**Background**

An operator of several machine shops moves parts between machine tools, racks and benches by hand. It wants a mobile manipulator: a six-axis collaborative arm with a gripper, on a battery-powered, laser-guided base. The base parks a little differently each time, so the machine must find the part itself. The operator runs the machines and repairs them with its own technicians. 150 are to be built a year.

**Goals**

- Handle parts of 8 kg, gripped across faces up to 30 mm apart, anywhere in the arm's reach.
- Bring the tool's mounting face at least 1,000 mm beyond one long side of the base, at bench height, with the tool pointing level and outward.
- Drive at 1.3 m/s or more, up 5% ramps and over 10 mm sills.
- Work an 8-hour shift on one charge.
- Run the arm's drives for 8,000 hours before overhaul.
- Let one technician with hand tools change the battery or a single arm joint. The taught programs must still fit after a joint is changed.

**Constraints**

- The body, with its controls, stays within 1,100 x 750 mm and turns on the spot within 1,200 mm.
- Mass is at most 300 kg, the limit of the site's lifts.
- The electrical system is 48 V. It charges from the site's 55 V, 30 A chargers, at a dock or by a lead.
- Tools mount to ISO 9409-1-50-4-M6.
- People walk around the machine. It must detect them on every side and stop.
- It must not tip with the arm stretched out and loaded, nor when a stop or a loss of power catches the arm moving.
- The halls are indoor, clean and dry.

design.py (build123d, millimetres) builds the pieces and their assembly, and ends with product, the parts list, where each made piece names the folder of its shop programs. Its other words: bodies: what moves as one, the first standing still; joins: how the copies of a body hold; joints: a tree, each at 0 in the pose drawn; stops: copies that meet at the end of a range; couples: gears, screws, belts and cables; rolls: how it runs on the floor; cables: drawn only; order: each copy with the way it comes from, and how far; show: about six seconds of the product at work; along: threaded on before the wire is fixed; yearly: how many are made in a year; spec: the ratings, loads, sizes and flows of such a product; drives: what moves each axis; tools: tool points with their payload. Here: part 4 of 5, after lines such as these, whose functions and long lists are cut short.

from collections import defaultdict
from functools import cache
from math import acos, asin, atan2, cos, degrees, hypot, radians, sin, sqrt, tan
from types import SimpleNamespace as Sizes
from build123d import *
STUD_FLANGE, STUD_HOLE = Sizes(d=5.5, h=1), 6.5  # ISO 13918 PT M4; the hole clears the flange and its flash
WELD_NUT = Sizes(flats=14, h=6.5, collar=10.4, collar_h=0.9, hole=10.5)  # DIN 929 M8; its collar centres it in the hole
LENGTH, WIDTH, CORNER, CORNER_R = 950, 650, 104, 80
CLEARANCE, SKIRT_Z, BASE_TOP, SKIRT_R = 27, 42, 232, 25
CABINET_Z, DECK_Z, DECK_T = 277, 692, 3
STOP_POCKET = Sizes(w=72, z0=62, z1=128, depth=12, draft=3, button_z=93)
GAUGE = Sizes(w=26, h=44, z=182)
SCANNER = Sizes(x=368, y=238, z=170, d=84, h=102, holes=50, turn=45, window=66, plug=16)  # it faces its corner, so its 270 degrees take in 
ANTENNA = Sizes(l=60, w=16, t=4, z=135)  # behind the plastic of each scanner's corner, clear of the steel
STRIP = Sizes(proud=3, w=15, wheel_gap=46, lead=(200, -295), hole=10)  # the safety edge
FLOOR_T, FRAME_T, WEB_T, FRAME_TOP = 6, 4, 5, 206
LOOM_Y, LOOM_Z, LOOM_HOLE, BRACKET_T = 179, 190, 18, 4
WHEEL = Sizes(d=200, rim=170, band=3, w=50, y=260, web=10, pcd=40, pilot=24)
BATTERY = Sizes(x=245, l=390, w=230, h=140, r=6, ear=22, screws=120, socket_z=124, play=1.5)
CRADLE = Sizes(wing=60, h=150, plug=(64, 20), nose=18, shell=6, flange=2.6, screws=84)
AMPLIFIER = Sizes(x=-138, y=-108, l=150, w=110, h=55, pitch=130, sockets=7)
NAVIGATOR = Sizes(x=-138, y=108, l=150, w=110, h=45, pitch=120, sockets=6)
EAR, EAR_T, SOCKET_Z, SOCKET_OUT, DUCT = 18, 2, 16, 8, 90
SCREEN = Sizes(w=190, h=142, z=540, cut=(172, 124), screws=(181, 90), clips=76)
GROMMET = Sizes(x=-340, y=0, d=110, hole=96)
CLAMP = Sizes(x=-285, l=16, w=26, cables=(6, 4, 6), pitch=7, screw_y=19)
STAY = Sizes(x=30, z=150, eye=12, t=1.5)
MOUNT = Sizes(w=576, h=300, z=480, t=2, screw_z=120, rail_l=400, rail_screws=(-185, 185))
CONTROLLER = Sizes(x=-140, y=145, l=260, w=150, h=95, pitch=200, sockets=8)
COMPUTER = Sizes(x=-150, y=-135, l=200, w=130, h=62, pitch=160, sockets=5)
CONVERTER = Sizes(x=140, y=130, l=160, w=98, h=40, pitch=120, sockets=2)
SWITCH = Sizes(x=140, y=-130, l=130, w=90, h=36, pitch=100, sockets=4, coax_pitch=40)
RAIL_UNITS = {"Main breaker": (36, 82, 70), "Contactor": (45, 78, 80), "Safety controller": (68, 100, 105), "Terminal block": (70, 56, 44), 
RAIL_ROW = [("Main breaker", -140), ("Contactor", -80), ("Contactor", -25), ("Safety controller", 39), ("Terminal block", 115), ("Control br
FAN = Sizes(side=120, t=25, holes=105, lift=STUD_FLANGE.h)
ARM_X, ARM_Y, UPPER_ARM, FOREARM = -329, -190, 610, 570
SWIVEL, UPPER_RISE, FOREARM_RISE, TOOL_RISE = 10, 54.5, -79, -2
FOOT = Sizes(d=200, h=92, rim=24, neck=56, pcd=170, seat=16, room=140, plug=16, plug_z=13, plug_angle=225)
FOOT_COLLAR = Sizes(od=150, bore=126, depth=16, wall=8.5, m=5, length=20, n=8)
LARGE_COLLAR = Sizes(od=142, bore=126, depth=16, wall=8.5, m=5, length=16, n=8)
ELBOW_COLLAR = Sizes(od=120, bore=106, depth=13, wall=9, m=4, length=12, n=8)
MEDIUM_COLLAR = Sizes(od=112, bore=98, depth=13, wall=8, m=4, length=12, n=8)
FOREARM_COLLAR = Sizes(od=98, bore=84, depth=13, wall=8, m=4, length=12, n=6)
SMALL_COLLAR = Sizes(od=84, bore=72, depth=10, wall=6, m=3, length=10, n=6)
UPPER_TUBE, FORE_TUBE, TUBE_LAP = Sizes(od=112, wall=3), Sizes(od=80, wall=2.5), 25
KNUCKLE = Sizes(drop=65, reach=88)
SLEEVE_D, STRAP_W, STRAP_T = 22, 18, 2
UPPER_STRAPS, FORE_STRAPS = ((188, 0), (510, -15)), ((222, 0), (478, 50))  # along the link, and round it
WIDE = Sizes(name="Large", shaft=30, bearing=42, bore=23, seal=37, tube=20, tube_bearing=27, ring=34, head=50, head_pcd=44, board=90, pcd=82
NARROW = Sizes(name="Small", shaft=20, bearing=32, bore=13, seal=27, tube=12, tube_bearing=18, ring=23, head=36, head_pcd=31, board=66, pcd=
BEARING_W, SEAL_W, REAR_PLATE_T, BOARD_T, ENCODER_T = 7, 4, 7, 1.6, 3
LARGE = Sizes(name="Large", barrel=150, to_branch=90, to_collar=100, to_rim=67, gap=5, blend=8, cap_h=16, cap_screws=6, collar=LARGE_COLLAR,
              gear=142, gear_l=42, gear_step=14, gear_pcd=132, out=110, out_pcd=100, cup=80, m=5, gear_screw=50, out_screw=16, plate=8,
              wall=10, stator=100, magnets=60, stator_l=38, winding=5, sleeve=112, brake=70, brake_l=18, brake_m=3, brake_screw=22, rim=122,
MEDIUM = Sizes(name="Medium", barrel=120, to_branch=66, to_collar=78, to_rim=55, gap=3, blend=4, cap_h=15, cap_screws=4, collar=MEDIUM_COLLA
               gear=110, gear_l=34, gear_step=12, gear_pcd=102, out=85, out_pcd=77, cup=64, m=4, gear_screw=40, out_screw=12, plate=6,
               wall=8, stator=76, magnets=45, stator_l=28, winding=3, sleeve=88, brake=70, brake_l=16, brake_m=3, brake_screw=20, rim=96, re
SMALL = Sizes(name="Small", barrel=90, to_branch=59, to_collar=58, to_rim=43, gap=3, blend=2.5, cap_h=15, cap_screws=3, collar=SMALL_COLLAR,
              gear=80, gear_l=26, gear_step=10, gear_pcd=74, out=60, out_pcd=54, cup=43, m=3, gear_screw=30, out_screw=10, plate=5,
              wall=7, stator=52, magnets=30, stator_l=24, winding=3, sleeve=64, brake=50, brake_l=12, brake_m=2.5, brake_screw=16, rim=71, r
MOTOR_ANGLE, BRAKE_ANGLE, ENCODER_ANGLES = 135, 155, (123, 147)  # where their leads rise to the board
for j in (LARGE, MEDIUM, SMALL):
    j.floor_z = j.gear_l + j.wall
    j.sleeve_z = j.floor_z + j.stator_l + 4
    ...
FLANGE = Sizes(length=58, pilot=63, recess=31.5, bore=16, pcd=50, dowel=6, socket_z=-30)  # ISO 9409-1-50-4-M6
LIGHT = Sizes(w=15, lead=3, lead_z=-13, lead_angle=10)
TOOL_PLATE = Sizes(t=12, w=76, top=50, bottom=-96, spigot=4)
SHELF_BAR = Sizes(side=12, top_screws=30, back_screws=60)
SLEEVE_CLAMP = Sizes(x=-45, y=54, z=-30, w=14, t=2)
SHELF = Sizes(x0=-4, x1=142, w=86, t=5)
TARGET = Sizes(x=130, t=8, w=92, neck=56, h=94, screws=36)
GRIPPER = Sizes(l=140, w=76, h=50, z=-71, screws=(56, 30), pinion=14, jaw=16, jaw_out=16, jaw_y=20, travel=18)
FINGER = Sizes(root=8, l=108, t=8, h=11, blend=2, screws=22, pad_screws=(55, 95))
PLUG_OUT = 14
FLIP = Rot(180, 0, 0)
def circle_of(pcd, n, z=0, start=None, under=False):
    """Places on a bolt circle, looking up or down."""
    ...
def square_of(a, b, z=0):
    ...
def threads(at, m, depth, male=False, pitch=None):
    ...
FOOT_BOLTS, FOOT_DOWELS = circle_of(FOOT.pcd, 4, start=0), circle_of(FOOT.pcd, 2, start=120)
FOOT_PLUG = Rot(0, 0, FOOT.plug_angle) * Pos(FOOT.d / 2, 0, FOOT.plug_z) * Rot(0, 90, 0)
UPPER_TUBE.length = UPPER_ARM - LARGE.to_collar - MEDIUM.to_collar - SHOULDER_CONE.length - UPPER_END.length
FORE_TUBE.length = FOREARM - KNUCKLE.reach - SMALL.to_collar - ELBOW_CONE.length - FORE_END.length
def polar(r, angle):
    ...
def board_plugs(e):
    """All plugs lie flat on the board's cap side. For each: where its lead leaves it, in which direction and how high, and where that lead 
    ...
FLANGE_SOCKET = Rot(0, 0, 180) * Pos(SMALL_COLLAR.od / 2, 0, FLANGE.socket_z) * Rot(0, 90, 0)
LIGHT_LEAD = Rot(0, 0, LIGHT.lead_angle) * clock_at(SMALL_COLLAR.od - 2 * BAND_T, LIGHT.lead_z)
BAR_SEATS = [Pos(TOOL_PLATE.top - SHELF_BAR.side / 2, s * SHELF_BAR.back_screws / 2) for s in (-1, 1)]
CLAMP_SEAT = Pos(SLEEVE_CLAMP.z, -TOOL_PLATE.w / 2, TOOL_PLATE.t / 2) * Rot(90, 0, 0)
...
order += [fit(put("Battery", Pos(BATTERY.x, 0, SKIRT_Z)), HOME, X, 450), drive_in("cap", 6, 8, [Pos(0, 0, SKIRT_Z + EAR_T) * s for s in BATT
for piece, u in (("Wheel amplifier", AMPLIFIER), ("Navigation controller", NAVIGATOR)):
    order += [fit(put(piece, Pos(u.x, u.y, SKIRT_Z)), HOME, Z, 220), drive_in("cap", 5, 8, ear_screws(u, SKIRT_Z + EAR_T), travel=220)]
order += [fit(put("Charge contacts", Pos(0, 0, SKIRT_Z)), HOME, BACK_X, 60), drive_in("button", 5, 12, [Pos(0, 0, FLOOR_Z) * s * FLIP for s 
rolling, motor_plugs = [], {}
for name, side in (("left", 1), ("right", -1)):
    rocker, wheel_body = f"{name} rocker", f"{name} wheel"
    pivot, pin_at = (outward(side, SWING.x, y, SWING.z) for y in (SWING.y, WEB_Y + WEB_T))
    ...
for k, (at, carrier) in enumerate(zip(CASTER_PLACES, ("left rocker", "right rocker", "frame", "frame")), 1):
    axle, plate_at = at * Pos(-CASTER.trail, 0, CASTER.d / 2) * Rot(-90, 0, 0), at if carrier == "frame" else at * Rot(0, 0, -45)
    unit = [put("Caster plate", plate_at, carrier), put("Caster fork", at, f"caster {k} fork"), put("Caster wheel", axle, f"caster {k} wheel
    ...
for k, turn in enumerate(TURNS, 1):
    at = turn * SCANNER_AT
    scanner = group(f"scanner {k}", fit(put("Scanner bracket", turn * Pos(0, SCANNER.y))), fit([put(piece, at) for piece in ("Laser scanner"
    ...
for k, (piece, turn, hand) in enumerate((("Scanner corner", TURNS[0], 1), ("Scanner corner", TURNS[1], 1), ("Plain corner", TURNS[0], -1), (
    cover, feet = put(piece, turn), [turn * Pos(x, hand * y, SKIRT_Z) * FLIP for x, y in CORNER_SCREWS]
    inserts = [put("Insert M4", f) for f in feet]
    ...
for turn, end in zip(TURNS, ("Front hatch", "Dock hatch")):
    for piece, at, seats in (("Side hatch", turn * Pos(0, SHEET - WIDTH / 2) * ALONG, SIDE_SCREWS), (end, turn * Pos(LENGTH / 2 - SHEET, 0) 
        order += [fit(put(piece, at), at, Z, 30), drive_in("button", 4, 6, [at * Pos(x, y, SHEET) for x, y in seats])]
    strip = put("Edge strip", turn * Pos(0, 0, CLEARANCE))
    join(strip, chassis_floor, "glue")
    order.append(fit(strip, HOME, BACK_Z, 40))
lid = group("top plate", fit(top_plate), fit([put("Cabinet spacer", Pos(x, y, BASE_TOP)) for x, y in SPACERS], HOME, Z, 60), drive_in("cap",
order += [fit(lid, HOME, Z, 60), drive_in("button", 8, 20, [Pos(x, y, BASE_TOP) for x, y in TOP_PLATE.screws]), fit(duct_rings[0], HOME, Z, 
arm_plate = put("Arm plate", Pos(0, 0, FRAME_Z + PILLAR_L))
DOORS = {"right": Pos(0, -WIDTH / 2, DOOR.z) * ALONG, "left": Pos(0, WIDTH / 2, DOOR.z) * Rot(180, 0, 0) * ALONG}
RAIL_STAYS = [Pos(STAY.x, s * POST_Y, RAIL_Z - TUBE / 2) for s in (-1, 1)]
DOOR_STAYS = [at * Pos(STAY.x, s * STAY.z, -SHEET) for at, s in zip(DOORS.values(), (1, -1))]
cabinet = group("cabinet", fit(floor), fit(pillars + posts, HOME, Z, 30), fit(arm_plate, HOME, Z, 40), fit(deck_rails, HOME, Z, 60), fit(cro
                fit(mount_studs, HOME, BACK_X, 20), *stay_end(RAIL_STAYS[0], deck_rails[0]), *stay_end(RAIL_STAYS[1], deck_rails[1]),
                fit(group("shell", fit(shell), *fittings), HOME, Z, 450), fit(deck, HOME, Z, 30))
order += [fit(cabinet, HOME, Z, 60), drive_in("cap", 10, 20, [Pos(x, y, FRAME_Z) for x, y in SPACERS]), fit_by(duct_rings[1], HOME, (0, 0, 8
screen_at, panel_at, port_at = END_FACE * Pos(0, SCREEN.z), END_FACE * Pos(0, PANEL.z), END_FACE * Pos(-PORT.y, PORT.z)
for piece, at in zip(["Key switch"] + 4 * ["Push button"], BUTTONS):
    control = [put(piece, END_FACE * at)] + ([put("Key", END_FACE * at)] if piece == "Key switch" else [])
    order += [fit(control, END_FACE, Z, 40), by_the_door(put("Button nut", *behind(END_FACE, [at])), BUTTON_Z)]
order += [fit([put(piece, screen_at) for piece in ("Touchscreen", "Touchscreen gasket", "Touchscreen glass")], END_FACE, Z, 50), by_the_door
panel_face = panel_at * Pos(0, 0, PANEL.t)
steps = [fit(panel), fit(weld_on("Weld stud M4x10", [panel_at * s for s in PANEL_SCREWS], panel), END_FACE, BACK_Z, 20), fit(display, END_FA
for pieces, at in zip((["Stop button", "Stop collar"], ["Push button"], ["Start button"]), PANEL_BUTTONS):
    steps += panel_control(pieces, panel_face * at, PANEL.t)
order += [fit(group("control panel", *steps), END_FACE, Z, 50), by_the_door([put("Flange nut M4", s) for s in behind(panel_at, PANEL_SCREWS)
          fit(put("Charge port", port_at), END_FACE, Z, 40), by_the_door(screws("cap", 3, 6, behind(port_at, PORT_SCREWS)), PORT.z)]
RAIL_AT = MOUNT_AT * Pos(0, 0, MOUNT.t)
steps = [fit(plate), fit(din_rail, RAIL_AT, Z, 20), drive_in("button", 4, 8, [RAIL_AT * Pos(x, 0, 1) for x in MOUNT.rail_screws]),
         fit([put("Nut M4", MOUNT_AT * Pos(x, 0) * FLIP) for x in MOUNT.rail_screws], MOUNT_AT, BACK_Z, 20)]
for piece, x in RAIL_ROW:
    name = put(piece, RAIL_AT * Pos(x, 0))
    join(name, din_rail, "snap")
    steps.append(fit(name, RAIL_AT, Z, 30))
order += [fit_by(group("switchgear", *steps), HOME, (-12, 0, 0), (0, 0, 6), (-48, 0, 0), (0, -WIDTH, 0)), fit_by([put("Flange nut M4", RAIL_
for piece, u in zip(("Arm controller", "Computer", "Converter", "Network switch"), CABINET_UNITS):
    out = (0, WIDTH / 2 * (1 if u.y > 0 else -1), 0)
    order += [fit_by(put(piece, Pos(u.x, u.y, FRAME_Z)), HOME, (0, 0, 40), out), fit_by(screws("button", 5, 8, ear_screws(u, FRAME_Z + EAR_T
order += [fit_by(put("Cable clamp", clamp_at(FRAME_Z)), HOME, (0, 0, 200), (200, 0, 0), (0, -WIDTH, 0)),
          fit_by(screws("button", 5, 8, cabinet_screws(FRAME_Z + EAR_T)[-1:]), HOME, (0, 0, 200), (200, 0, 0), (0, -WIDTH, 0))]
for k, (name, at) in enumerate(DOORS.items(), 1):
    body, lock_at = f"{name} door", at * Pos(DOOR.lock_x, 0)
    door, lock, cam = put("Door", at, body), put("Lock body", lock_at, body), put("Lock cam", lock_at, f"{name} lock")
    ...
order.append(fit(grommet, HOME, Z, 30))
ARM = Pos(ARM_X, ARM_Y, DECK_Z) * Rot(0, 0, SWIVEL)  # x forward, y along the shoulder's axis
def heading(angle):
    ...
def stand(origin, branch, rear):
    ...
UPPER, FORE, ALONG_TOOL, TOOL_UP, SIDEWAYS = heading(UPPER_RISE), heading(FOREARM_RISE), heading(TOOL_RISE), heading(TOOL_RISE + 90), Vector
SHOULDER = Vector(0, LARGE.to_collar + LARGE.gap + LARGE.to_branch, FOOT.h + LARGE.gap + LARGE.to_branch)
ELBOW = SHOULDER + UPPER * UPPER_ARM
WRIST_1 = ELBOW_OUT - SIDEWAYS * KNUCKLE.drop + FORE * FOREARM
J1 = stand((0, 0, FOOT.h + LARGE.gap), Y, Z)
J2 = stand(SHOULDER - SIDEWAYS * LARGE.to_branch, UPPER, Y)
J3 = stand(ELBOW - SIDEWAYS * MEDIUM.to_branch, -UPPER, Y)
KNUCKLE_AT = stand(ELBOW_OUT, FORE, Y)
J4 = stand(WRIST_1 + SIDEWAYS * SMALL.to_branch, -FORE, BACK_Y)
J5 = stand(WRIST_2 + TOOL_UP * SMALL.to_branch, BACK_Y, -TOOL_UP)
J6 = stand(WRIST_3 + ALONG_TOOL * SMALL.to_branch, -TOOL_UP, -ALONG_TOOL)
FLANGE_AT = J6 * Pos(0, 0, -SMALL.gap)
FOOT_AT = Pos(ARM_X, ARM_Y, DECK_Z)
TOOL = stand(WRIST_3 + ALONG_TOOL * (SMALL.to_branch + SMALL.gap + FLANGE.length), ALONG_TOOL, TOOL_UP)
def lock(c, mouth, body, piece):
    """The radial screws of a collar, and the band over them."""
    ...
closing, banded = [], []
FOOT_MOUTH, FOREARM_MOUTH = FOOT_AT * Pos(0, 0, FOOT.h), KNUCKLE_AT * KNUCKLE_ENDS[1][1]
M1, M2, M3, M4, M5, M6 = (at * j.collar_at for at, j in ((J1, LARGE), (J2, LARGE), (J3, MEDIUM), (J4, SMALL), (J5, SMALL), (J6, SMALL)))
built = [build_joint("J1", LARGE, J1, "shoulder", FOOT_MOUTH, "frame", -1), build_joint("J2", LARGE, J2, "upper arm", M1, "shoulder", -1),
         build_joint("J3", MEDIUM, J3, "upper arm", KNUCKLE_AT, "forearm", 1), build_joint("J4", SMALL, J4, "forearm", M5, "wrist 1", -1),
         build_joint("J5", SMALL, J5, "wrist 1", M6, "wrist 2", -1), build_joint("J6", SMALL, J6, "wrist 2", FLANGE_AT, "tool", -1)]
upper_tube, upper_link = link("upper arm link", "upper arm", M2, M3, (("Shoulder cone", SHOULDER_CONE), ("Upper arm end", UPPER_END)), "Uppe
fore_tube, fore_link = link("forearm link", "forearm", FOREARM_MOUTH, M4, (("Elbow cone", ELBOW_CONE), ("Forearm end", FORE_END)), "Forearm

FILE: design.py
foot, plug, tool_flange = put("Foot", FOOT_AT), put("Blanking plug", FOOT_AT * FOOT_PLUG * Pos(0, 0, -1.5) * FLIP), put("Tool flange", FLANGE_AT, "tool")
dowels, socket = [put("Dowel 8x24", FOOT_AT * d * Pos(0, 0, -14)) for d in FOOT_DOWELS], put("Tool socket", FLANGE_AT * FLANGE_SOCKET, "tool")
for a, b, how in ((plug, foot, "press"), (dowels[0], arm_plate, "press"), (dowels[1], arm_plate, "press"), (socket, tool_flange, "glue")):
    join(a, b, how)
order += [fit(dowels, HOME, Z, 30), fit(foot, HOME, Z, 30), drive_in("cap", 8, 35, [FOOT_AT * Pos(0, 0, FOOT.seat) * b for b in FOOT_BOLTS], travel=100), fit(plug, FOOT_AT * FOOT_PLUG, Z, 20),
          fit(built[0], J1, Z, 40), *lock(FOOT_COLLAR, FOOT_MOUTH, "frame", "Foot band"),
          fit(built[1], M1, Z, 40), *lock(LARGE_COLLAR, M1, "shoulder", "Shoulder band"),
          fit(upper_link, M2, Z, 40), *lock(LARGE_COLLAR, M2, "upper arm", "Upper arm ring"),
          fit(built[2], M3, BACK_Z, 40), *lock(MEDIUM_COLLAR, M3, "upper arm", "Upper arm band"),
          fit(put("Elbow knuckle", KNUCKLE_AT, "forearm"), KNUCKLE_AT, BACK_Z, 40), *lock(ELBOW_COLLAR, KNUCKLE_AT, "forearm", "Elbow band"),
          fit(fore_link, FOREARM_MOUTH, Z, 40), *lock(FOREARM_COLLAR, FOREARM_MOUTH, "forearm", "Forearm ring"),
          fit(built[3], M4, BACK_Z, 30), *lock(SMALL_COLLAR, M4, "forearm", "Wrist band"),
          fit(built[4], M5, BACK_Z, 30), *lock(SMALL_COLLAR, M5, "wrist 1", "Wrist band"),
          fit(built[5], M6, BACK_Z, 30), *lock(SMALL_COLLAR, M6, "wrist 2", "Wrist band"),
          fit(tool_flange, FLANGE_AT, BACK_Z, 30), *lock(SMALL_COLLAR, FLANGE_AT, "tool", "Light ring"), fit(socket, FLANGE_AT * FLANGE_SOCKET, Z, 30), *closing]
rating_plate = put("Rating plate", J1, "shoulder")
join(rating_plate, "Large housing-1", "glue")
order.append(fit(rating_plate, J1, BACK_X, 20))
for (cover, _, _), seat in zip(banded, (foot, "Large housing-1", "Large housing-2", "Medium housing-1", "Elbow knuckle-1", "Elbow knuckle-1", "Small housing-1", "Small housing-2", "Small housing-3", tool_flange)):
    join(cover, seat, "glue")  # by peelable tape, so that a joint can be changed

# The ranges are the bare arm's; deck, tool and the outside sleeve leave less of them
for name, on, moves, at, axis, half, drawn in (("J1", "frame", "shoulder", J1, Z, 175, SWIVEL), ("J2", "shoulder", "upper arm", J2, Z, 135, 90 - UPPER_RISE),
                                              ("J3", "upper arm", "forearm", J3, Z, 160, UPPER_RISE - FOREARM_RISE), ("J4", "forearm", "wrist 1", J4, BACK_Z, 175, FOREARM_RISE - TOOL_RISE),
                                              ("J5", "wrist 1", "wrist 2", J5, BACK_Z, 175, 0), ("J6", "wrist 2", "tool", J6, BACK_Z, 175, 0)):
    hinge(name, on, moves, at, axis, range=[-half - drawn, half - drawn])

# ---------------------------------------------------------------- tool
PLATE_AT = TOOL * Location(Plane((0, 0, 0), x_dir=Z, z_dir=X))
GRIPPER_AT, SHELF_AT = PLATE_AT * Pos(GRIPPER.z, 0, TOOL_PLATE.t), TOOL * Pos(0, 0, TOOL_PLATE.top)
CAMERA_AT = SHELF_AT * Pos(0, 0, SHELF.t)
JAWS = [GRIPPER_AT * turn * Pos(0, GRIPPER.jaw_y) for turn in TURNS]
case, motor, pinion = put("Gripper case", GRIPPER_AT, "tool"), put("Gripper motor", GRIPPER_AT, "tool"), put("Gripper pinion", GRIPPER_AT, "gripper pinion")
jaws = [put("Gripper jaw", at, f"jaw {k}") for k, at in enumerate(JAWS, 1)]
steps = [fit(put("Tool plate", PLATE_AT, "tool")), fit([case, motor, pinion, *jaws], PLATE_AT, Z, 30), drive_in("cap", 4, 20, [PLATE_AT * s * FLIP for s in GRIPPER_SEATS], "tool")]

for k, at in enumerate(JAWS, 1):
    root, body = at * Pos(0, 0, GRIPPER.l + GRIPPER.jaw_out), f"jaw {k}"
    pad, facing = (put(piece, root * Pos(0, GRIPPER.jaw / 2 - FINGER.t) * ALONG, body) for piece in ("Finger pad", "Pad facing"))
    join(facing, pad, "glue")
    steps += [fit(put("Finger", root, body), root, Z, 30), drive_in("cap", 4, 14, [at * s * Pos(0, 0, FINGER.root) for s in JAW_SEATS], body, 130),
              fit(group(f"pad {k}", fit(pad), fit(facing, root, BACK_Y, 20)), root, Z, 110), drive_in("button", 4, 14, [root * s for s in FINGER_PAD_SEATS], body)]
    low, high = GRIPPER.jaw / 2 - GRIPPER.jaw_y, GRIPPER.jaw / 2 + GRIPPER.travel - GRIPPER.jaw_y
    joints.append({"name": body, "type": "slide", "on": "tool", "moves": body, "at": point(at, 0, 0, GRIPPER.l - 2), "axis": way(at, Y), "range": [low, high]})
hinge("gripper pinion", "tool", "gripper pinion", GRIPPER_AT * Pos(0, 0, RACK_Z))
couples += [{"follows": "gripper pinion", "drive": "jaw 1", "ratio": round(degrees(2 / GRIPPER.pinion), 4), "between": [pinion, jaws[0]], "unit": True},
            {"follows": "jaw 2", "drive": "gripper pinion", "ratio": round(radians(GRIPPER.pinion / 2), 6), "between": [jaws[1], pinion], "unit": True}]
drives.append({"joint": "jaw 1", "by": [motor, pinion], "rated": 280, "peak": 320, "speed": 50, "brake": True})  # both jaws together: 140 N each
pin = put("Dowel 6x16", PLATE_AT * Pos(FLANGE.pcd / 2, 0, -7), "tool")
join(pin, tool_flange, "press")
eye = group("camera shelf", fit(put("Camera shelf", SHELF_AT, "tool")), fit(put("Target plate", SHELF_AT * Pos(TARGET.x - TARGET.t / 2, 0) * Location(Plane((0, 0, 0), x_dir=Z, z_dir=X)), "tool"), TOOL, BACK_Z, 20),
            fit(put("Shelf bar", SHELF_AT * Pos(BAR_X, TOOL_PLATE.w / 2, -SHELF_BAR.side / 2) * ALONG, "tool"), TOOL, BACK_Z, 20), drive_in("sunk", 4, 12, [SHELF_AT * s for s in SHELF_SCREWS], "tool"),
            fit(put("Camera", CAMERA_AT, "tool"), TOOL, Z, 30), drive_in("cap", 4, 10, [SHELF_AT * s for s in CAMERA_SEATS], "tool"))
steps += [fit(put("Sleeve clamp", TOOL, "tool"), TOOL, Y, 30), drive_in("cap", 4, 10, [PLATE_AT * CLAMP_SEAT * Pos(0, 0, SLEEVE_CLAMP.t)], "tool")]
order += [fit(pin, TOOL, X, 30), fit(group("hand", *steps), TOOL, X, 70), drive_in("cap", 6, 14, [PLATE_AT * s for s in circle_of(FLANGE.pcd, 4, TOOL_PLATE.t - 6)], "tool"),
          fit(eye, TOOL, Z, 120), drive_in("cap", 4, 20, [PLATE_AT * s * FLIP for s in BAR_SEATS], "tool")]
UPPER_LINE, FORE_LINE = stand(SHOULDER, heading(UPPER_RISE + 90), UPPER), stand(WRIST_1 - FORE * FOREARM, heading(FOREARM_RISE + 90), FORE)  # x toward the sleeve
for piece, line, spots, body, pipe in (("Upper arm strap", UPPER_LINE, UPPER_STRAPS, "upper arm", upper_tube), ("Forearm strap", FORE_LINE, FORE_STRAPS, "forearm", fore_tube)):
    for (z, turn), hand in zip(spots, (Rot(), FLIP)):
        name = put(piece, line * Rot(0, 0, turn) * Pos(0, 0, z) * hand, body)
        join(name, pipe, "tie")
        order.append(fit(name) | {"in_place": "wound"})

# ================================================================ cables
# Rails
#   48 V traction, both poles in 6 mm2: battery (40 Ah, own 80 A fuse) > its plug > main breaker 40 A > contactor 1 > contactor 2 > power stages of the arm controller (15 A, 30 A peak)
#     and of the wheel amplifier (2 x 10 A, 30 A peak); arm and wheels don't run together. Nothing on board is over 60 V, so nothing needs an earth
#   24 V control, 14 A, which no stop cuts: main breaker > control breaker 10 A > converter > fused terminal block > computer, switch, navigation controller, safety controller,
#     logic of the arm controller (with the gripper) and of the amplifier (with the wheel brakes), camera (2 A fuse), status display, two fans
#   24 V brake rail, 1.1 A: terminal block (2 A fuse) > auxiliary contact of contactor 1 > that of contactor 2 > arm controller's bus socket > the six brake coils and the light ring.
#     The coils have no other supply, so either contactor closes every brake, whatever the boards do; the ring is lit whenever the arm may move
#   arm bus, from the arm controller through the driver boards of J1 to J6: CAN; 48 V behind an electronic fuse (15 A, 30 A for 2 s), in 2.5 mm2 on XT30 plugs (15 A, 30 A peak) as far as J3,
#     then in 2 x 0.5 mm2 on two Micro-Fit contacts a pole (the wrist takes 12 A at most); 24 V standby (2 A), on which boards and encoders work while the 48 V is off; and the brake rail.
#     It has no jacket: loose, fine-stranded FEP cores (2.6, 1.3 and, for the rest, 0.9 across) slide on each other in a thin PTFE braid as a joint twists them
#   tool socket: CAN and the 24 V standby only, behind a 1 A fuse on J6's board
#   charging, 55 V 30 A: dock contacts and charge port > the battery's management board, which keeps them dead without a charger and feeds the gauge
# Loads and inputs
#   J1 to J6: motor (orange; by size 18, 16 and 4.8 A rated, 23, 19 and 6.5 A peak, in 2.5, 1.5 and 0.5 mm2, on plugs for 30, 30 and 10 A), brake (red) and two encoders (grey) on the joint's own board,
#     which reads back the brake's transistor and reports a short
#   wheels: motor with brake (orange) and encoder (grey) on the amplifier; the amplifier on the navigation controller's CAN
#   battery: state of charge, charging current and faults on the navigation controller's CAN; the charge port's pilot contact on the safety controller, which keeps the wheels off while a lead is in
#   scanners: supply and data on the navigation controller; safety outputs and field switching on the safety controller, which has the wheels' speed from the amplifier
#   protective stop, by a scanner: the safety controller has arm and wheels ramp down (the arm controller's safe stop, then the amplifier's safe torque off); the contactors stay in,
#     and the robot goes on by itself once the field is clear, after a warning from the navigation controller's sounder
#   emergency stop, by either stop button or either safety edge: the same ramp, after which both contactors open and all brakes close; the green button resets it, whatever the scanners see
#   brake release, hold-to-run and with the contactors open: the panel's white button frees the wheels through the safety controller; with the first of the row held too,
#     the safety controller feeds the brake rail instead, for the joint chosen on the screen
#   key switch: one contact on the safety controller, for the same ramp, and one on the battery's on-off input, so 5 s after the key is turned off every rail is dead
#   lit buttons, each with a pair for its contact and a pair for its lamp: the row on the arm controller, the panel's two on the safety controller
#   screen, status display and camera (green): the computer; gripper (black): the arm controller's tool port; the two antennas: coaxial leads to the switch's radio
# Where one line runs to a unit, it is a cable or bundle with all its cores; the ties that hold the looms, and the plugs on the boards, are left out
RED, BLACK, ORANGE, GREY, YELLOW, GREEN = (f"{colour} rubber" for colour in ("red", "black", "orange", "grey", "yellow", "#7ed321"))


def on(body, at, *points):
    return [(body, (at * Pos(*p)).position) for p in points]


def fixed(*points):
    return on("frame", HOME, *points)


def lay(d, finish, stations):
    cables.append({"d": d, "finish": finish, "through": [[body, [round(c, 2) for c in p], [round(c, 4) for c in v.normalized()]] for body, p, v in stations]})


def wire(d, finish, *runs, bend=3.5):
    """Straight runs from corner to corner, bent at a radius of so many diameters."""
    corners = [corner for run in runs for corner in run]
    legs = [b - a for (_, a), (_, b) in zip(corners, corners[1:])]
    need = [0, *(bend * d * tan(radians(u.get_angle(v)) / 2) for u, v in zip(legs, legs[1:])), 0]
    stations = [(*corners[0], legs[0])]
    for k, (body, p) in enumerate(corners[1:-1], 1):
        back = need[k] * min(1, *(legs[i].length / (need[i] + need[i + 1] + 1e-9) for i in (k - 1, k)))
        stations += [(body, p - legs[k - 1].normalized() * back, legs[k - 1]), (body, p + legs[k].normalized() * back, legs[k])]
    stations.append((*corners[-1], legs[-1]))
    lay(d, finish, [s for s, last in zip(stations, [None, *stations]) if not last or (s[1] - last[1]).length > 0.5])


def drape(d, finish, *runs):
    """A smooth line through the points."""
    points = [p for run in runs for p in run]
    legs = [(b - a).normalized() for (_, a), (_, b) in zip(points, points[1:])]
    lay(d, finish, [(*p, u + v) for p, u, v in zip(points, [legs[0], *legs], [*legs, legs[-1]])])


# ---------------------------------------------------------------- inside the arm
# The XT30 plugs pass through the wide tubes; through the narrow ones go bare contacts, which are then clicked into their keyed housings
def from_plug(j, at, body, name, z):
    """From a plug along the board, and down past it to the height z."""
    p = board_plugs(j.rear)[name]
    level = j.board_z + BOARD_T + p.z
    return on(body, at, (*p.at, level), (*p.riser, level), (*p.riser, z))


def by_tube(j, at, body, output_body):
    """Down the cable tube, which takes the joint's twist."""
    return from_plug(j, at, body, "tube", j.brake_z) + on(output_body, at, (0, 0, -j.plate))


def by_notch(j, at, body):
    """Round the board's edge and down the carrier's groove."""
    return from_plug(j, at, body, "notch", j.board_z - 3.5 * j.rear.bus)


def into_branch(j, at, body):
    return on(body, at, (max(j.sleeve / 2 + 10, j.to_collar - 22), 0, j.to_branch + 2))


CHAIN = [(LARGE, J1, "shoulder", "frame"), (LARGE, J2, "upper arm", "shoulder"), (MEDIUM, J3, "upper arm", "forearm"),
         (SMALL, J4, "forearm", "wrist 1"), (SMALL, J5, "wrist 1", "wrist 2"), (SMALL, J6, "wrist 2", "tool")]
for j, at, body, _ in CHAIN:
    wire(j.cable - 1, ORANGE, from_plug(j, at, body, "motor", j.floor_z + 1 + j.stator_l))
    wire(1.4, RED, from_plug(j, at, body, "brake", j.encoder_z))
    for name, angle, z in zip(("motor encoder", "output encoder"), ENCODER_ANGLES, (j.encoder_z + ENCODER_T / 2, j.lid_z - ENCODER_T / 2)):
        wire(1.4, GREY, from_plug(j, at, body, name, z), on(body, at, (*polar(j.rear.head / 2 - 0.5, angle), z)))
down = lambda k: by_tube(*CHAIN[k])
around = lambda k: by_notch(*CHAIN[k][:3]) + into_branch(*CHAIN[k][:3])
wire(WIDE.bus, BLACK, around(0), down(1)[::-1], bend=3)
wire(WIDE.bus, BLACK, around(1), on("upper arm", M2, (0, 0, 20)), on("upper arm", M3, (0, 0, 20)), around(2)[::-1], bend=3)
wire(NARROW.bus, BLACK, down(2), on("forearm", KNUCKLE_AT, (0, 0, -KNUCKLE.drop)), on("forearm", M4, (0, 0, 20)), around(3)[::-1], bend=3)
wire(NARROW.bus, BLACK, down(3), around(4)[::-1], bend=3)
wire(NARROW.bus, BLACK, down(4), around(5)[::-1], bend=3)
wire(3, BLACK, down(5), on("tool", FLANGE_AT * FLANGE_SOCKET, (0, 0, -SMALL_COLLAR.od / 2), (0, 0, -12)))
wire(1.4, RED, down(5), on("tool", FLANGE_AT, (0, 0, LIGHT.lead_z)), on("tool", FLANGE_AT * LIGHT_LEAD, (0, 0, 0)))


# ---------------------------------------------------------------- inside the body
def plug(u, k, lane, floor=FRAME_Z, shift=0):
    """From a unit's socket out to a lane of the middle aisle."""
    p = (Pos(u.x + shift, u.y, floor) * sockets_of(u)[k] * Pos(0, 0, SOCKET_OUT)).position
    return fixed(tuple(p), (p.X, lane, p.Z))


def terminal(k, side, shift, z):
    """From the upper (1) or lower (-1) terminals of a unit on the rail to the height z."""
    piece, x = RAIL_ROW[k]
    _, h, d = RAIL_UNITS[piece]
    p = (RAIL_AT * Pos(x + shift, side * h / 2, d / 2)).position
    return fixed(tuple(p), (p.X, p.Y, z))


def from_rail(k, shift, lane, z):
    """From a lower terminal down the mounting plate and into the aisle."""
    drop = terminal(k, -1, shift, 400)
    return drop + fixed((drop[0][1].X, lane, z + 45), (drop[0][1].X - 8, lane, z))


def battery(k, x, rise=0):
    y, z = 9 * (k - 3), SKIRT_Z + BATTERY.socket_z + rise
    return fixed((CRADLE_BACK.position.X - CRADLE.shell, y, z), (x, y, z))


def duct(x, y, z):
    """Down from the height z in the cabinet, and past the wheel motors to the base's aisle."""
    return fixed((x, y, z), (x, y, 190), (-52, y, 160), (-52, y, SKIRT_Z + SOCKET_Z))


def low(u, k, lane, shift=0):
    return plug(u, k, lane, SKIRT_Z, shift)


BREAKER, FIRST, SECOND, SAFETY, BLOCK, CONTROL = range(6)
AISLE, OVER, UNDER = FRAME_Z + SOCKET_Z, MOUNT.z + 80, MOUNT.z - 68
for n, finish in enumerate((RED, BLACK)):
    pole, y, out, back, side = 18 * n - 9, 9 * (3 - n), -4 - 11 * n, 11 * n - 15, 6 * n - 3
    wire(5.5, finish, battery(6 - n, 20), fixed((20, y, AISLE + 30)), from_rail(BREAKER, pole, y, AISLE + 30)[::-1])
    wire(5.5, finish, terminal(BREAKER, 1, pole + 3, OVER + 12 - 12 * n), terminal(FIRST, 1, out, OVER + 12 - 12 * n)[::-1])
    wire(5.5, finish, terminal(FIRST, -1, out, UNDER - 12 * n), terminal(SECOND, -1, back, UNDER - 12 * n)[::-1])
    wire(5.5, finish, terminal(SECOND, 1, back - 3, OVER), fixed((215, 37 - side, OVER), (215, 37 - side, AISLE + 12), (-20, 37 - side, AISLE + 12)), plug(CONTROLLER, 7, 37 - side, shift=side)[::-1])
    wire(5.5, finish, terminal(SECOND, 1, back + 3, OVER + 8), fixed((205, -side, OVER + 8), (205, -side, AISLE + 42)), duct(-8, -side, AISLE + 42), low(AMPLIFIER, 6, -side, side)[::-1])
    wire(3, finish, terminal(BREAKER, 1, pole - 3, OVER - 14 + 8 * n), terminal(CONTROL, 1, 4 - 8 * n, OVER - 14 + 8 * n)[::-1])
    wire(5, finish, fixed((44 - LENGTH / 2, side, SKIRT_Z + 6), (-235, side, SKIRT_Z + 6), (-225, side - 24, 196), (-10, 9 * n - 27, 196)), battery(n, 10)[::-1])
    wire(5, finish, on("frame", port_at, (side, 0, -18), (side, 0, -93)), fixed((-330, 9 * n - 9, AISLE + 64), (20, 9 * n - 9, AISLE + 64)), battery(2 + n, 20)[::-1])
wire(5, RED, from_rail(CONTROL, 0, 52, AISLE), plug(CONVERTER, 1, 52)[::-1])
wire(5, RED, plug(CONVERTER, 0, 44), from_rail(BLOCK, -30, 44, AISLE)[::-1])
wire(4, RED, from_rail(BLOCK, 30, -62, AISLE), plug(SWITCH, 3, -62)[::-1])
wire(4, RED, from_rail(BLOCK, 18, -47, AISLE + 8), fixed((-40, -47, AISLE + 8)), plug(COMPUTER, 4, -47)[::-1])
wire(4, RED, from_rail(BLOCK, 6, -12, AISLE + 20), duct(-20, -12, AISLE + 20), low(NAVIGATOR, 4, -12)[::-1])
wire(4, RED, from_rail(BLOCK, -18, 18, AISLE + 10), fixed((-50, 18, AISLE + 10)), plug(CONTROLLER, 5, 18)[::-1])
wire(4, RED, from_rail(BLOCK, 12, -30, AISLE + 34), duct(-22, -30, AISLE + 34), low(AMPLIFIER, 5, -30, 3)[::-1])
wire(4, YELLOW, from_rail(SAFETY, 14, 10, AISLE + 12), fixed((-70, 10, AISLE + 12)), plug(CONTROLLER, 4, 10)[::-1])
wire(4, YELLOW, from_rail(SAFETY, 20, 11, AISLE + 48), duct(-14, 11, AISLE + 48), low(AMPLIFIER, 5, 11, -3)[::-1])
wire(3, RED, terminal(BLOCK, 1, -30, OVER), terminal(SAFETY, 1, 7, OVER)[::-1])
for k, shift, z in ((SECOND, 0, OVER - 12), (FIRST, -7, OVER + 10)):
    wire(3, YELLOW, terminal(SAFETY, 1, shift, z), terminal(k, 1, 19, z)[::-1])

# brake rail, and its feed for the release
wire(3, RED, terminal(BLOCK, 1, -22, OVER + 40), terminal(FIRST, 1, 9, OVER + 40)[::-1])
wire(3, RED, terminal(FIRST, -1, 9, UNDER - 24), terminal(SECOND, -1, 9, UNDER - 24)[::-1])
wire(3, RED, terminal(SECOND, 1, 7, OVER + 16), fixed((222, 26, OVER + 16), (222, 26, AISLE + 4), (-30, 26, AISLE + 4)), plug(CONTROLLER, 6, 26)[::-1])
wire(3, YELLOW, terminal(SAFETY, 1, -14, OVER - 18), terminal(SECOND, 1, 12, OVER - 18)[::-1])

# network
wire(4, GREY, plug(SWITCH, 2, -54), fixed((-60, -40, AISLE)), plug(COMPUTER, 3, -40)[::-1])
wire(4, GREY, plug(SWITCH, 1, 46), fixed((-60, 46, AISLE)), plug(CONTROLLER, 3, 46)[::-1])
wire(4, GREY, plug(SWITCH, 0, -22), duct(-16, -22, AISLE), low(NAVIGATOR, 3, -22)[::-1])
wire(4, GREY, low(NAVIGATOR, 2, 8), low(AMPLIFIER, 0, 8)[::-1])
wire(3, GREY, battery(4, -62, -6), fixed((-62, 9, SKIRT_Z + SOCKET_Z)), low(NAVIGATOR, 5, 9)[::-1])
for k, (turn, socket) in enumerate(zip(TURNS, COAX_SOCKETS)):
    p, y, lane = (Pos(SWITCH.x, SWITCH.y, FRAME_Z) * socket * Pos(0, 0, SOCKET_OUT)).position, LOOM_Y - 4, 30 - 60 * k
    wire(3, BLACK, on("frame", turn * ANTENNA_AT, (0, 0, ANTENNA.t), (0, 0, 25)), on("frame", turn, (395, 210, 150), (300, y + 20, 150), (295, y, LOOM_Z), (35 if k == 0 else 140, y, LOOM_Z)),
         fixed((16, lane, LOOM_Z + 12), (16, lane, AISLE + 8), (45 - 15 * k, p.Y, p.Z), tuple(p)))

# wheel motors, scanners, safety edges, the corner's stop button and gauge
for k, (body, plugs) in enumerate(motor_plugs.items()):
    for n, (p, d, finish) in enumerate(zip((at.position for at in plugs), (6, 4), (ORANGE, GREY))):
        start, z = low(AMPLIFIER, 1 + 2 * k + n, -20), 168 + 8 * k
        wire(d, finish, start, fixed((start[0][1].X, -20, z), (-70, p.Y, z)), on(body, HOME, (0, p.Y, z), tuple(p)))
for k, turn in enumerate(TURNS):
    for n, finish in enumerate((GREY, YELLOW)):
        z = LOOM_Z + 6 * n - 3
        out = on("frame", turn * SCANNER_AT, (-SCANNER.d / 2 - SCANNER.plug, 0, z - SCANNER.z))
        out += on("frame", turn, (SCANNER.x - SCANNER.y + LOOM_Y, LOOM_Y, z), (25 if k == 0 else 150, LOOM_Y, z))
        if finish == GREY:
            start = low(NAVIGATOR, 1 - k, 24)
            wire(4, finish, out, fixed((start[0][1].X, 24, z)), start[::-1])
        else:
            y = 34 - 68 * k
            wire(4, finish, out, fixed((-4, y, z + 14), (-4, y, AISLE + 22)), from_rail(SAFETY, -8 + 5 * k, y, AISLE + 22)[::-1])
    (x, y), z, lane = STRIP.lead, (CLEARANCE + FLOOR_Z) / 2, 32 * k - 16
    wire(3, YELLOW, on("frame", turn, (x, STRIP.w - STRIP.proud - WIDTH / 2, z), (x, y, z), (x, y, FRAME_TOP + 2)), fixed((8, lane, FRAME_TOP + 2), (8, lane, AISLE + 58)), from_rail(SAFETY, -16 - 6 * k, lane, AISLE + 58)[::-1])
loom = lambda z: fixed((-290, LOOM_Y, z), (-150, LOOM_Y, z))
wire(4, YELLOW, on("frame", CORNER_AT, (0, STOP_POCKET.button_z + 10, -STOP_POCKET.depth - 19), (0, 140, -STOP_POCKET.depth - 19)), loom(LOOM_Z - 3),
     fixed((-24, 20, LOOM_Z + 10), (-24, 20, AISLE + 54)), from_rail(SAFETY, 2, 20, AISLE + 54)[::-1])
wire(3, RED, on("frame", CORNER_AT, (0, GAUGE.z, -18), (0, GAUGE.z, -45)), loom(LOOM_Z + 3), fixed((-20, 9, LOOM_Z + 3)), battery(4, 10)[::-1])

# the end wall and the doors
wall = lambda at, depth, reach: on("frame", at, (0, 0, -depth), (0, 0, -depth - reach))
wire(4, BLACK, wall(screen_at, 32, 40), fixed((-403, -34, AISLE)), plug(COMPUTER, 1, -34)[::-1])
wire(3, RED, wall(panel_face * DISPLAY_AT, 20, 40), fixed((-418, -28, AISLE + 8)), from_rail(BLOCK, -6, -28, AISLE + 8)[::-1])
wire(4, YELLOW, wall(panel_face * PANEL_BUTTONS[0], 24, 45), fixed((-380, 30, AISLE + 20)), from_rail(SAFETY, 8, 30, AISLE + 20)[::-1])
wire(3, GREY, wall(panel_face * DISPLAY_AT * Pos(12, 0), 20, 40), fixed((-418, -40, AISLE + 14), (-190, -40, AISLE + 14)), plug(COMPUTER, 2, -40)[::-1])
wire(3, YELLOW, wall(port_at * Pos(0, -9), 18, 60), fixed((-345, 36, AISLE + 44)), from_rail(SAFETY, -28, 36, AISLE + 44)[::-1])
for shift, finish in ((-1, GREY), (1, BLACK)):
    for rise, core in ((0, finish), (5, RED if shift < 0 else BLACK)):  # contact, lamp
        pin = Pos(4 * shift, rise)
        for at in BUTTONS[1:]:
            wire(1.5, core, wall(END_FACE * at * pin, 24, 55), fixed((-390, 50 + shift, AISLE + 25), (-390, 50 + shift, AISLE + rise / 2)), plug(CONTROLLER, 0, 50 + shift, FRAME_Z + rise / 2)[::-1])
        for at, place, lane, z in ((PANEL_BUTTONS[2], 5, 25, AISLE + 26), (PANEL_BUTTONS[1], 27, 15, AISLE + 36)):
            wire(1.5, core, wall(panel_face * at * pin, 24, 45), fixed((-380, lane + shift, z + rise / 2)), from_rail(SAFETY, place + shift + 0.8 * rise, lane + shift, z + rise / 2)[::-1])
    wire(1.5, finish, wall(END_FACE * BUTTONS[0] * Pos(4 * shift, 0), 24, 55), fixed((-390, 9 + shift, AISLE + 72), (30, 9 + shift, AISLE + 72)), battery(4 + shift / 9, 30, 6)[::-1])
    wire(1.5, finish, wall(END_FACE * BUTTONS[0] * Pos(4 * shift, 5), 24, 55), fixed((-390, 4 + shift, AISLE + 52)), from_rail(SAFETY, -12 + shift, 4 + shift, AISLE + 52)[::-1])
for k, (name, at) in enumerate(DOORS.items()):
    on_door, on_rail = (DOOR_STAYS[k] * Pos(0, 0, -STAY.t / 2)).position, (RAIL_STAYS[k] * Pos(-STAY.eye / 2, 0, -STAY.t / 2)).position
    drape(2, "steel", on(f"{name} door", HOME, tuple(on_door - Vector(0, 0, STAY.eye / 2)), (STAY.x, on_door.Y * 0.92, on_door.Z - 70)),  # the stay, a wire rope 400 long
          fixed((STAY.x - 15, on_rail.Y * 1.02, on_door.Z - 190), (STAY.x - 40, on_rail.Y, on_door.Z - 70), (STAY.x - 30, on_rail.Y, on_rail.Z - 15), tuple(on_rail)))
    for shift, finish in ((0, RED), (3, BLACK)):
        z = OVER + 20 + 8 * k + shift
        wire(2, finish, on(f"{name} door", at, (FAN.side / 2, shift, -12), (PIVOT_X - 40, shift, -12)), fixed((PIVOT_X - 50, 250 * (2 * k - 1), z)), terminal(BLOCK, 1, 20 - 20 * k + 2 * shift, z)[::-1])
wire(WIDE.bus, BLACK, plug(CONTROLLER, 1, 12), fixed((ARM_X, 12, AISLE), (ARM_X, ARM_Y, AISLE)), down(0)[::-1], bend=3)

# ---------------------------------------------------------------- to the tool, in a sleeve along the arm
UPPER_OFF, FORE_OFF, ELBOW_OFF = (UPPER_TUBE.od + SLEEVE_D) / 2, (FORE_TUBE.od + SLEEVE_D) / 2, (MEDIUM.barrel + SLEEVE_D) / 2 + 1
HOLE = (Pos(GROMMET.x, GROMMET.y, DECK_Z) * GROMMET_SLOT).position
SLEEVE_START, SLEEVE_END = (LARGE.barrel / 2 + 13, 0, 70), (SLEEVE_CLAMP.x + SLEEVE_CLAMP.w / 2 + 2, SLEEVE_CLAMP.y, SLEEVE_CLAMP.z)


def beside(body, line, *spots):
    """Points given as distance along a link, angle round it and distance from it."""
    return [p for z, turn, r in spots for p in on(body, line * Rot(0, 0, turn), (r, 0, z))]


def over_elbow(body, angle, y):
    return on(body, ARM, tuple(ELBOW + heading(angle) * ELBOW_OFF - SIDEWAYS * y))

drape(SLEEVE_D - 1, "black fabric", on("upper arm", UPPER_LINE, SLEEVE_START),
      beside("upper arm", UPPER_LINE, (125, 0, 83), (*UPPER_STRAPS[0], UPPER_OFF), (260, 0, UPPER_OFF + 3), (360, -4, UPPER_OFF + 8), (*UPPER_STRAPS[1], UPPER_OFF)),
      over_elbow("upper arm", 142, 38), over_elbow("upper arm", 95, 60), over_elbow("forearm", 48, 78), over_elbow("forearm", 5, 98),
      beside("forearm", FORE_LINE, (110, -18, 63), (*FORE_STRAPS[0], FORE_OFF), (330, 4, FORE_OFF + 7), (400, 22, FORE_OFF + 6), (455, 45, FORE_OFF + 1), (*FORE_STRAPS[1], FORE_OFF), (497, 56, FORE_OFF + 2), (512, 90, FORE_OFF + 13)),
      on("forearm", ARM, (412, 16, 187), (378, 54, 187)), on("wrist 1", ARM, (352, 125, 178), (350, 205, 184)), on("wrist 2", ARM, (400, 254, 198), (462, 248, 206)),
      on("tool", TOOL, (SLEEVE_CLAMP.x - SLEEVE_CLAMP.w, *SLEEVE_END[1:]), SLEEVE_END))
camera_supply = from_rail(BLOCK, 24, HOLE.Y, AISLE + 26) + fixed((CLAMP.x + 120, HOLE.Y, AISLE + 26))
for (shift, d), finish, start in zip(TOOL_LEADS, (BLACK, BLACK, GREEN), (plug(CONTROLLER, 2, 4), camera_supply, plug(COMPUTER, 0, -14))):
    y = HOLE.Y + shift  # a loop in the cabinet pays out as J1 turns
    wire(d, finish, start, fixed((CLAMP.x + 40, y, AISLE), (HOLE.X, y, AISLE), (HOLE.X, y, 430), (-130, y, 430), (-130, y, 560), (HOLE.X, y, 560), (HOLE.X, y, DECK_Z + 12)), on("shoulder", ARM, (-50, 190 + shift, 85)),
         on("upper arm", ARM, *[tuple(SHOULDER + heading(a) * (LARGE.barrel / 2 + 12) + SIDEWAYS * shift) for a in (205, 180, 155)]),
         on("upper arm", UPPER_LINE, (SLEEVE_START[0], shift, SLEEVE_START[2] - 20), (SLEEVE_START[0], shift, SLEEVE_START[2] + 2)))
sleeve_end = on("tool", TOOL, SLEEVE_END)
wire(6, BLACK, sleeve_end, on("tool", TOOL, (10, *SLEEVE_END[1:])), on("tool", GRIPPER_AT * GRIPPER_PLUG, (0, 0, PLUG_OUT + 24), (0, 0, PLUG_OUT)))
for at, d, finish, reach in zip(CAMERA_PLUGS, CLAMP.cables[1:], (BLACK, GREEN), (45, 28)):
    wire(d, finish, sleeve_end, on("tool", TOOL, (-12, *SLEEVE_END[1:]), (-22, 62, 45)), on("tool", CAMERA_AT * at, (0, 0, PLUG_OUT + reach), (0, 0, PLUG_OUT)))

# ================================================================ what each piece is
BUTTON_THREAD = threads([Pos()], 22, 14, male=True, pitch=1)
PIECES = {
    "Chassis floor": {"folder": "chassis_floor", "material": "mild steel S235", "finish": "black paint"},
    "Bulkhead": {"folder": "bulkhead", "material": "mild steel S235", "finish": "black paint"},
    "Web": {"folder": "web", "material": "mild steel S235", "finish": "black paint"},
    "Pivot lug": {"folder": "pivot_lug", "material": "mild steel S235", "finish": "black paint"},
    "Caster shelf": {"folder": "caster_shelf", "material": "mild steel S235", "finish": "black paint"},
    "Front tie": {"folder": "front_tie", "material": "mild steel S235", "finish": "black paint"},
    "Battery cradle": {"folder": "battery_cradle", "material": "mild steel S235", "finish": "black paint"},
    "Cover post": {"folder": "cover_post", "material": "mild steel S235", "finish": "black paint"},
    "End frame": {"folder": "end_frame", "material": "mild steel S235", "finish": "black paint"},
    "Side frame": {"folder": "side_frame", "material": "mild steel S235", "finish": "black paint"},
    "Top plate": {"folder": "top_plate", "material": "mild steel S235", "finish": "#b4b6b4 paint"},
    "Scanner bracket": {"folder": "scanner_bracket", "material": "mild steel S235", "finish": "zinc steel"},
    "Swing arm": {"folder": "swing_arm", "material": "mild steel S235", "finish": "zinc steel"},
    "Caster arm": {"folder": "caster_arm", "material": "mild steel S235", "finish": "black paint"},
    "Caster pad": {"folder": "caster_pad", "material": "mild steel S235", "finish": "black paint"},
    "Side rail": {"folder": "side_rail", "material": "steel DC01", "finish": "#e6e6e3 paint"},
    "End rail": {"folder": "end_rail", "material": "steel DC01", "finish": "#e6e6e3 paint"},
    "Side hatch": {"folder": "side_hatch", "material": "steel DC01", "finish": "#e6e6e3 paint"},
    "Dock hatch": {"folder": "dock_hatch", "material": "steel DC01", "finish": "#e6e6e3 paint"},
    "Front hatch": {"folder": "front_hatch", "material": "steel DC01", "finish": "#e6e6e3 paint"},
    "Scanner corner": {"folder": "scanner_corner", "material": "ABS", "finish": "#e6e6e3 paint"},
    "Plain corner": {"folder": "plain_corner", "material": "ABS", "finish": "#e6e6e3 paint"},
    "Button corner": {"folder": "button_corner", "material": "ABS", "finish": "#e6e6e3 paint"},
    "Pivot boss": {"folder": "pivot_boss", "material": "phosphor bronze", "finish": "bronze"},
    "Pivot pin": {"folder": "pivot_pin", "material": "steel C45", "finish": "zinc steel"},
    "Wheel hub": {"folder": "wheel_hub", "material": "aluminium 6061-T6", "finish": "aluminium"},
    "Cabinet spacer": {"folder": "cabinet_spacer", "material": "aluminium 6061-T6", "finish": "aluminium"},
    "Edge strip": {"bought": "pressure-sensitive safety edge 15 x 9 with 8k2 end resistor, self-adhesive", "finish": "black rubber", "material": "rubber EPDM"},
    "Tyre": {"bought": "polyurethane tyre 200 x 48 on a steel band", "finish": "#c8a818 plastic", "material": "TPU", "grams": 400},
    "Tyre band": {"bought": "polyurethane tyre 200 x 48 on a steel band", "finish": "steel", "material": "steel", "grams": 610},
    "Caster plate": {"bought": "swivel castor 75 x 30, 100 high, 150 kg", "finish": "zinc steel", "material": "steel", "grams": 280},
    "Caster fork": {"bought": "swivel castor 75 x 30, 100 high, 150 kg", "finish": "zinc steel", "material": "steel", "grams": 280},
    "Caster wheel": {"bought": "swivel castor 75 x 30, 100 high, 150 kg", "finish": "dark grey plastic", "material": "PA6", "grams": 190},
    "Wheel drive": {"bought": "servo gear motor 48 V 400 W with brake and encoder, planetary gearbox 20:1", "finish": "black paint", "material": "aluminium", "grams": 3300},
    "Wheel drive output": {"bought": "servo gear motor 48 V 400 W with brake and encoder, planetary gearbox 20:1", "finish": "steel", "material": "steel", "grams": 700, "threads": threads(circle_of(WHEEL.pcd, 6, GEAR_OUT), 6, 14)},
    "Battery": {"bought": "lithium iron phosphate battery 48 V 40 Ah with fuse, management board with CAN, delayed on-off input and thermistor", "finish": "#23406e paint", "material": "steel", "grams": 20000},
    "Battery plug": {"bought": "blind-mating battery connector 60 V 75 A with charge and signal contacts, floating nose", "finish": "black plastic", "material": "PBT", "grams": 70},
    "Wheel amplifier": {"bought": "two-axis servo amplifier 48 V 2 x 30 A with safe torque off, logic and brakes on 24 V", "finish": "black paint", "material": "aluminium", "grams": 900},
    "Navigation controller": {"bought": "navigation controller 24 V with inertial sensor and sounder", "finish": "dark grey paint", "material": "aluminium", "grams": 800},
    "Charge contacts": {"bought": "charging contact block 60 V 30 A", "finish": "black plastic", "material": "PA6", "grams": 150, "threads": threads([s * FLIP for s in CONTACT_SCREWS], 5, 8)},
    "Duct grommet": {"bought": "open grommet 90", "finish": "black rubber", "material": "rubber EPDM"},
    "Loom grommet": {"bought": "open grommet 18", "finish": "black rubber", "material": "rubber EPDM"},
    "Floor grommet": {"bought": "open grommet 10", "finish": "black rubber", "material": "rubber EPDM"},
    "Laser scanner": {"bought": "safety laser scanner 24 V 270 degrees", "finish": "black plastic", "material": "PC", "grams": 650, "threads": threads(circle_of(SCANNER.holes, 4, under=True), 5, 10)},
    "Scanner lamp": {"bought": "safety laser scanner 24 V 270 degrees", "finish": "#7ed321 plastic", "material": "PC", "grams": 1},
    "Antenna": {"bought": "self-adhesive antenna 2.4 and 5 GHz with coaxial lead", "finish": "black plastic", "material": "ABS", "grams": 5},
    "Battery gauge": {"bought": "battery gauge 48 V, snap-in", "finish": "black plastic", "material": "ABS", "grams": 20},
    "Insert M4": {"bought": "INSERT M4x4"},
    "Cabinet floor": {"folder": "cabinet_floor", "material": "mild steel S235", "finish": "#e6e6e3 paint"},
    "Arm plate": {"folder": "arm_plate", "material": "mild steel S235", "finish": "#e6e6e3 paint"},
    "Hinge lug": {"folder": "hinge_lug", "material": "mild steel S235", "finish": "#e6e6e3 paint"},
    "Strike": {"folder": "strike", "material": "mild steel S235", "finish": "#e6e6e3 paint"},
    "Deck": {"folder": "deck", "material": "mild steel S235", "finish": "#d6d7d5 paint"},
    "Pillar": {"folder": "pillar", "material": "mild steel S235", "finish": "#e6e6e3 paint"},
    "Post": {"folder": "post", "material": "mild steel S235", "finish": "#e6e6e3 paint"},
    "Deck rail": {"folder": "deck_rail", "material": "mild steel S235", "finish": "#e6e6e3 paint"},
    "Cross rail": {"folder": "cross_rail", "material": "mild steel S235", "finish": "#e6e6e3 paint"},
    "Cabinet shell": {"folder": "cabinet_shell", "material": "steel DC01", "finish": "#e6e6e3 paint"},
    "Door": {"folder": "door", "material": "steel DC01", "finish": "#e6e6e3 paint"},
    "Hinge bush": {"folder": "hinge_bush", "material": "brass C360", "finish": "brass"},
    "Mounting plate": {"folder": "mounting_plate", "material": "galvanised steel DX51D", "finish": "zinc steel"},
    "Control panel": {"folder": "control_panel", "material": "steel DC01", "finish": "black paint"},
    "DIN rail": {"bought": "top-hat rail TS35 x 7.5, 400 long", "finish": "zinc steel", "material": "steel", "grams": 130},
    "Main breaker": {"bought": "two-pole DC circuit breaker and isolator 40 A", "finish": "white plastic", "material": "PA6 V0", "grams": 250},
    "Control breaker": {"bought": "two-pole DC circuit breaker 10 A", "finish": "white plastic", "material": "PA6 V0", "grams": 120},
    "Contactor": {"bought": "two-pole DC contactor 48 V 60 A with precharge and auxiliary contacts, coil 24 V", "finish": "dark grey plastic", "material": "PA6 V0", "grams": 420},
    "Safety controller": {"bought": "programmable safety controller 24 V, 20 inputs, 6 output pairs, speed monitor", "finish": "yellow plastic", "material": "PA6 V0", "grams": 450},
    "Terminal block": {"bought": "fused terminal block 24 V, 12 ways", "finish": "grey plastic", "material": "PA6 V0", "grams": 180},
    "Arm controller": {"bought": "arm controller 48 V DC 40 A with brake resistor, electronic fuses, safe stop inputs, logic on 24 V", "finish": "aluminium", "material": "aluminium", "grams": 3800},
    "Computer": {"bought": "fanless vision computer 24 V 60 W", "finish": "dark grey paint", "material": "aluminium", "grams": 2000},
    "Converter": {"bought": "DC converter 48 V to 24 V 350 W", "finish": "aluminium", "material": "aluminium", "grams": 800},
    "Network switch": {"bought": "network switch with dual-band radio 24 V, two antenna sockets", "finish": "#23406e paint", "material": "steel", "grams": 450},
    "Fan": {"bought": "fan 120 x 25, 24 V 3 W", "finish": "black plastic", "material": "PBT", "grams": 160},
    "Touchscreen": {"bought": "touchscreen 8 inch 24 V", "finish": "black plastic", "material": "ABS", "grams": 650, "threads": threads([a * FLIP for a in square_of(*SCREEN.screws)], 3, 5)},
    "Touchscreen gasket": {"bought": "touchscreen 8 inch 24 V", "finish": "black rubber", "material": "foam", "grams": 1},
    "Touchscreen glass": {"bought": "touchscreen 8 inch 24 V", "finish": "#8d9491 plastic", "material": "glass", "grams": 80},
    "Status display": {"bought": "status display 24 V, RS-485, snap-in", "finish": "black plastic", "material": "ABS", "grams": 60},
    "Status display glass": {"bought": "status display 24 V, RS-485, snap-in", "finish": "#9aa5a0 plastic", "material": "glass", "grams": 6},
    "Stop button": {"bought": "emergency stop button 22 mm, two contacts", "finish": "red plastic", "material": "PA6", "grams": 45, "threads": BUTTON_THREAD},
    "Stop collar": {"bought": "emergency stop button 22 mm, two contacts", "finish": "yellow plastic", "material": "PA6"},
    "Corner stop collar": {"bought": "emergency stop button 22 mm, two contacts", "finish": "black plastic", "material": "PA6"},
    "Push button": {"bought": "lit push button 22 mm 24 V, white", "finish": "white plastic", "material": "PA6", "grams": 25, "threads": BUTTON_THREAD},
    "Start button": {"bought": "lit push button 22 mm 24 V, green", "finish": "green plastic", "material": "PA6", "grams": 25, "threads": BUTTON_THREAD},
    "Key switch": {"bought": "key switch 22 mm with key, two contacts", "finish": "chrome", "material": "zinc", "grams": 50, "threads": BUTTON_THREAD},
    "Key": {"bought": "key switch 22 mm with key, two contacts", "finish": "red plastic", "material": "brass", "grams": 8},
    "Button nut": {"bought": "panel nut M22 x 1", "finish": "black plastic", "material": "PA6", "grams": 2, "threads": threads([Pos(0, 0, 3)], 22, 3, pitch=1)},
    "Charge port": {"bought": "charging socket 60 V 30 A with pilot contact and sprung lid", "finish": "black plastic", "material": "PA6", "grams": 110, "threads": threads([s * FLIP for s in PORT_SCREWS], 3, 8)},
    "Lock body": {"bought": "quarter-turn cam lock 19 mm", "finish": "chrome", "material": "zinc", "grams": 35, "threads": threads([Pos()], LOCK_HOLE, 20, male=True, pitch=1)},
    "Lock cam": {"bought": "quarter-turn cam lock 19 mm", "finish": "chrome", "material": "zinc", "grams": 30},
    "Lock nut": {"bought": "panel nut M19 x 1", "finish": "zinc steel", "material": "steel", "grams": 5, "threads": threads([Pos(0, 0, 3)], LOCK_HOLE, 3, pitch=1)},
    "Deck grommet": {"bought": "cable grommet 96 with cover", "finish": "white plastic", "material": "TPE", "grams": 30},
    "Weld stud M4x10": {"bought": "weld stud ISO13918 PT M4 x 10", "finish": "steel", "material": "mild steel S235", "threads": threads([Pos(0, 0, -STUD_FLANGE.h)], 4, 10 - STUD_FLANGE.h, male=True)},
    "Weld stud M4x30": {"bought": "weld stud ISO13918 PT M4 x 30", "finish": "steel", "material": "mild steel S235", "threads": threads([Pos(0, 0, -FAN.lift)], 4, 30 - FAN.lift, male=True)},
    "Weld nut M8": {"bought": "weld nut DIN929 M8", "finish": "steel", "material": "mild steel S235", "threads": threads([Pos(0, 0, WELD_NUT.h)], 8, WELD_NUT.h + WELD_NUT.collar_h)},
    "Cable clamp": {"bought": "strain relief clamp for three cables of 4 to 6", "finish": "black plastic", "material": "PA6", "grams": 8},
    "Stay eye": {"bought": "eye for wire rope 2, hole 6.5", "finish": "stainless steel", "material": "stainless steel 304"},
    "Door cushion": {"bought": "self-adhesive foam strip 12 x 3", "finish": "black rubber", "material": "foam"},
    "Pad facing": {"bought": "self-adhesive rubber pad 96 x 60 x 2", "finish": "black rubber", "material": "rubber NBR"},
    "Sealing screw M3x10": {"bought": "socket head sealing screw M3 x 10 with a rubber ring in its head", "finish": "stainless steel", "material": "stainless steel 304", "threads": threads([Pos()], 3, 10, male=True)},
    "Nut M4": {"bought": "ISO4032 M4"},
    "Flange nut M4": {"bought": "flange nut DIN6923 M4", "finish": "zinc steel", "material": "steel", "threads": threads([Pos(0, 0, 4.6)], 4, 4.6)},
    "Foot": {"folder": "foot", "material": "aluminium A356", "finish": "#77797a paint"},
    "Elbow knuckle": {"folder": "elbow_knuckle", "material": "aluminium A356", "finish": "#f4f4f2 paint"},
    "Shoulder cone": {"folder": "shoulder_cone", "material": "aluminium 6061-T6", "finish": "#f4f4f2 paint"},
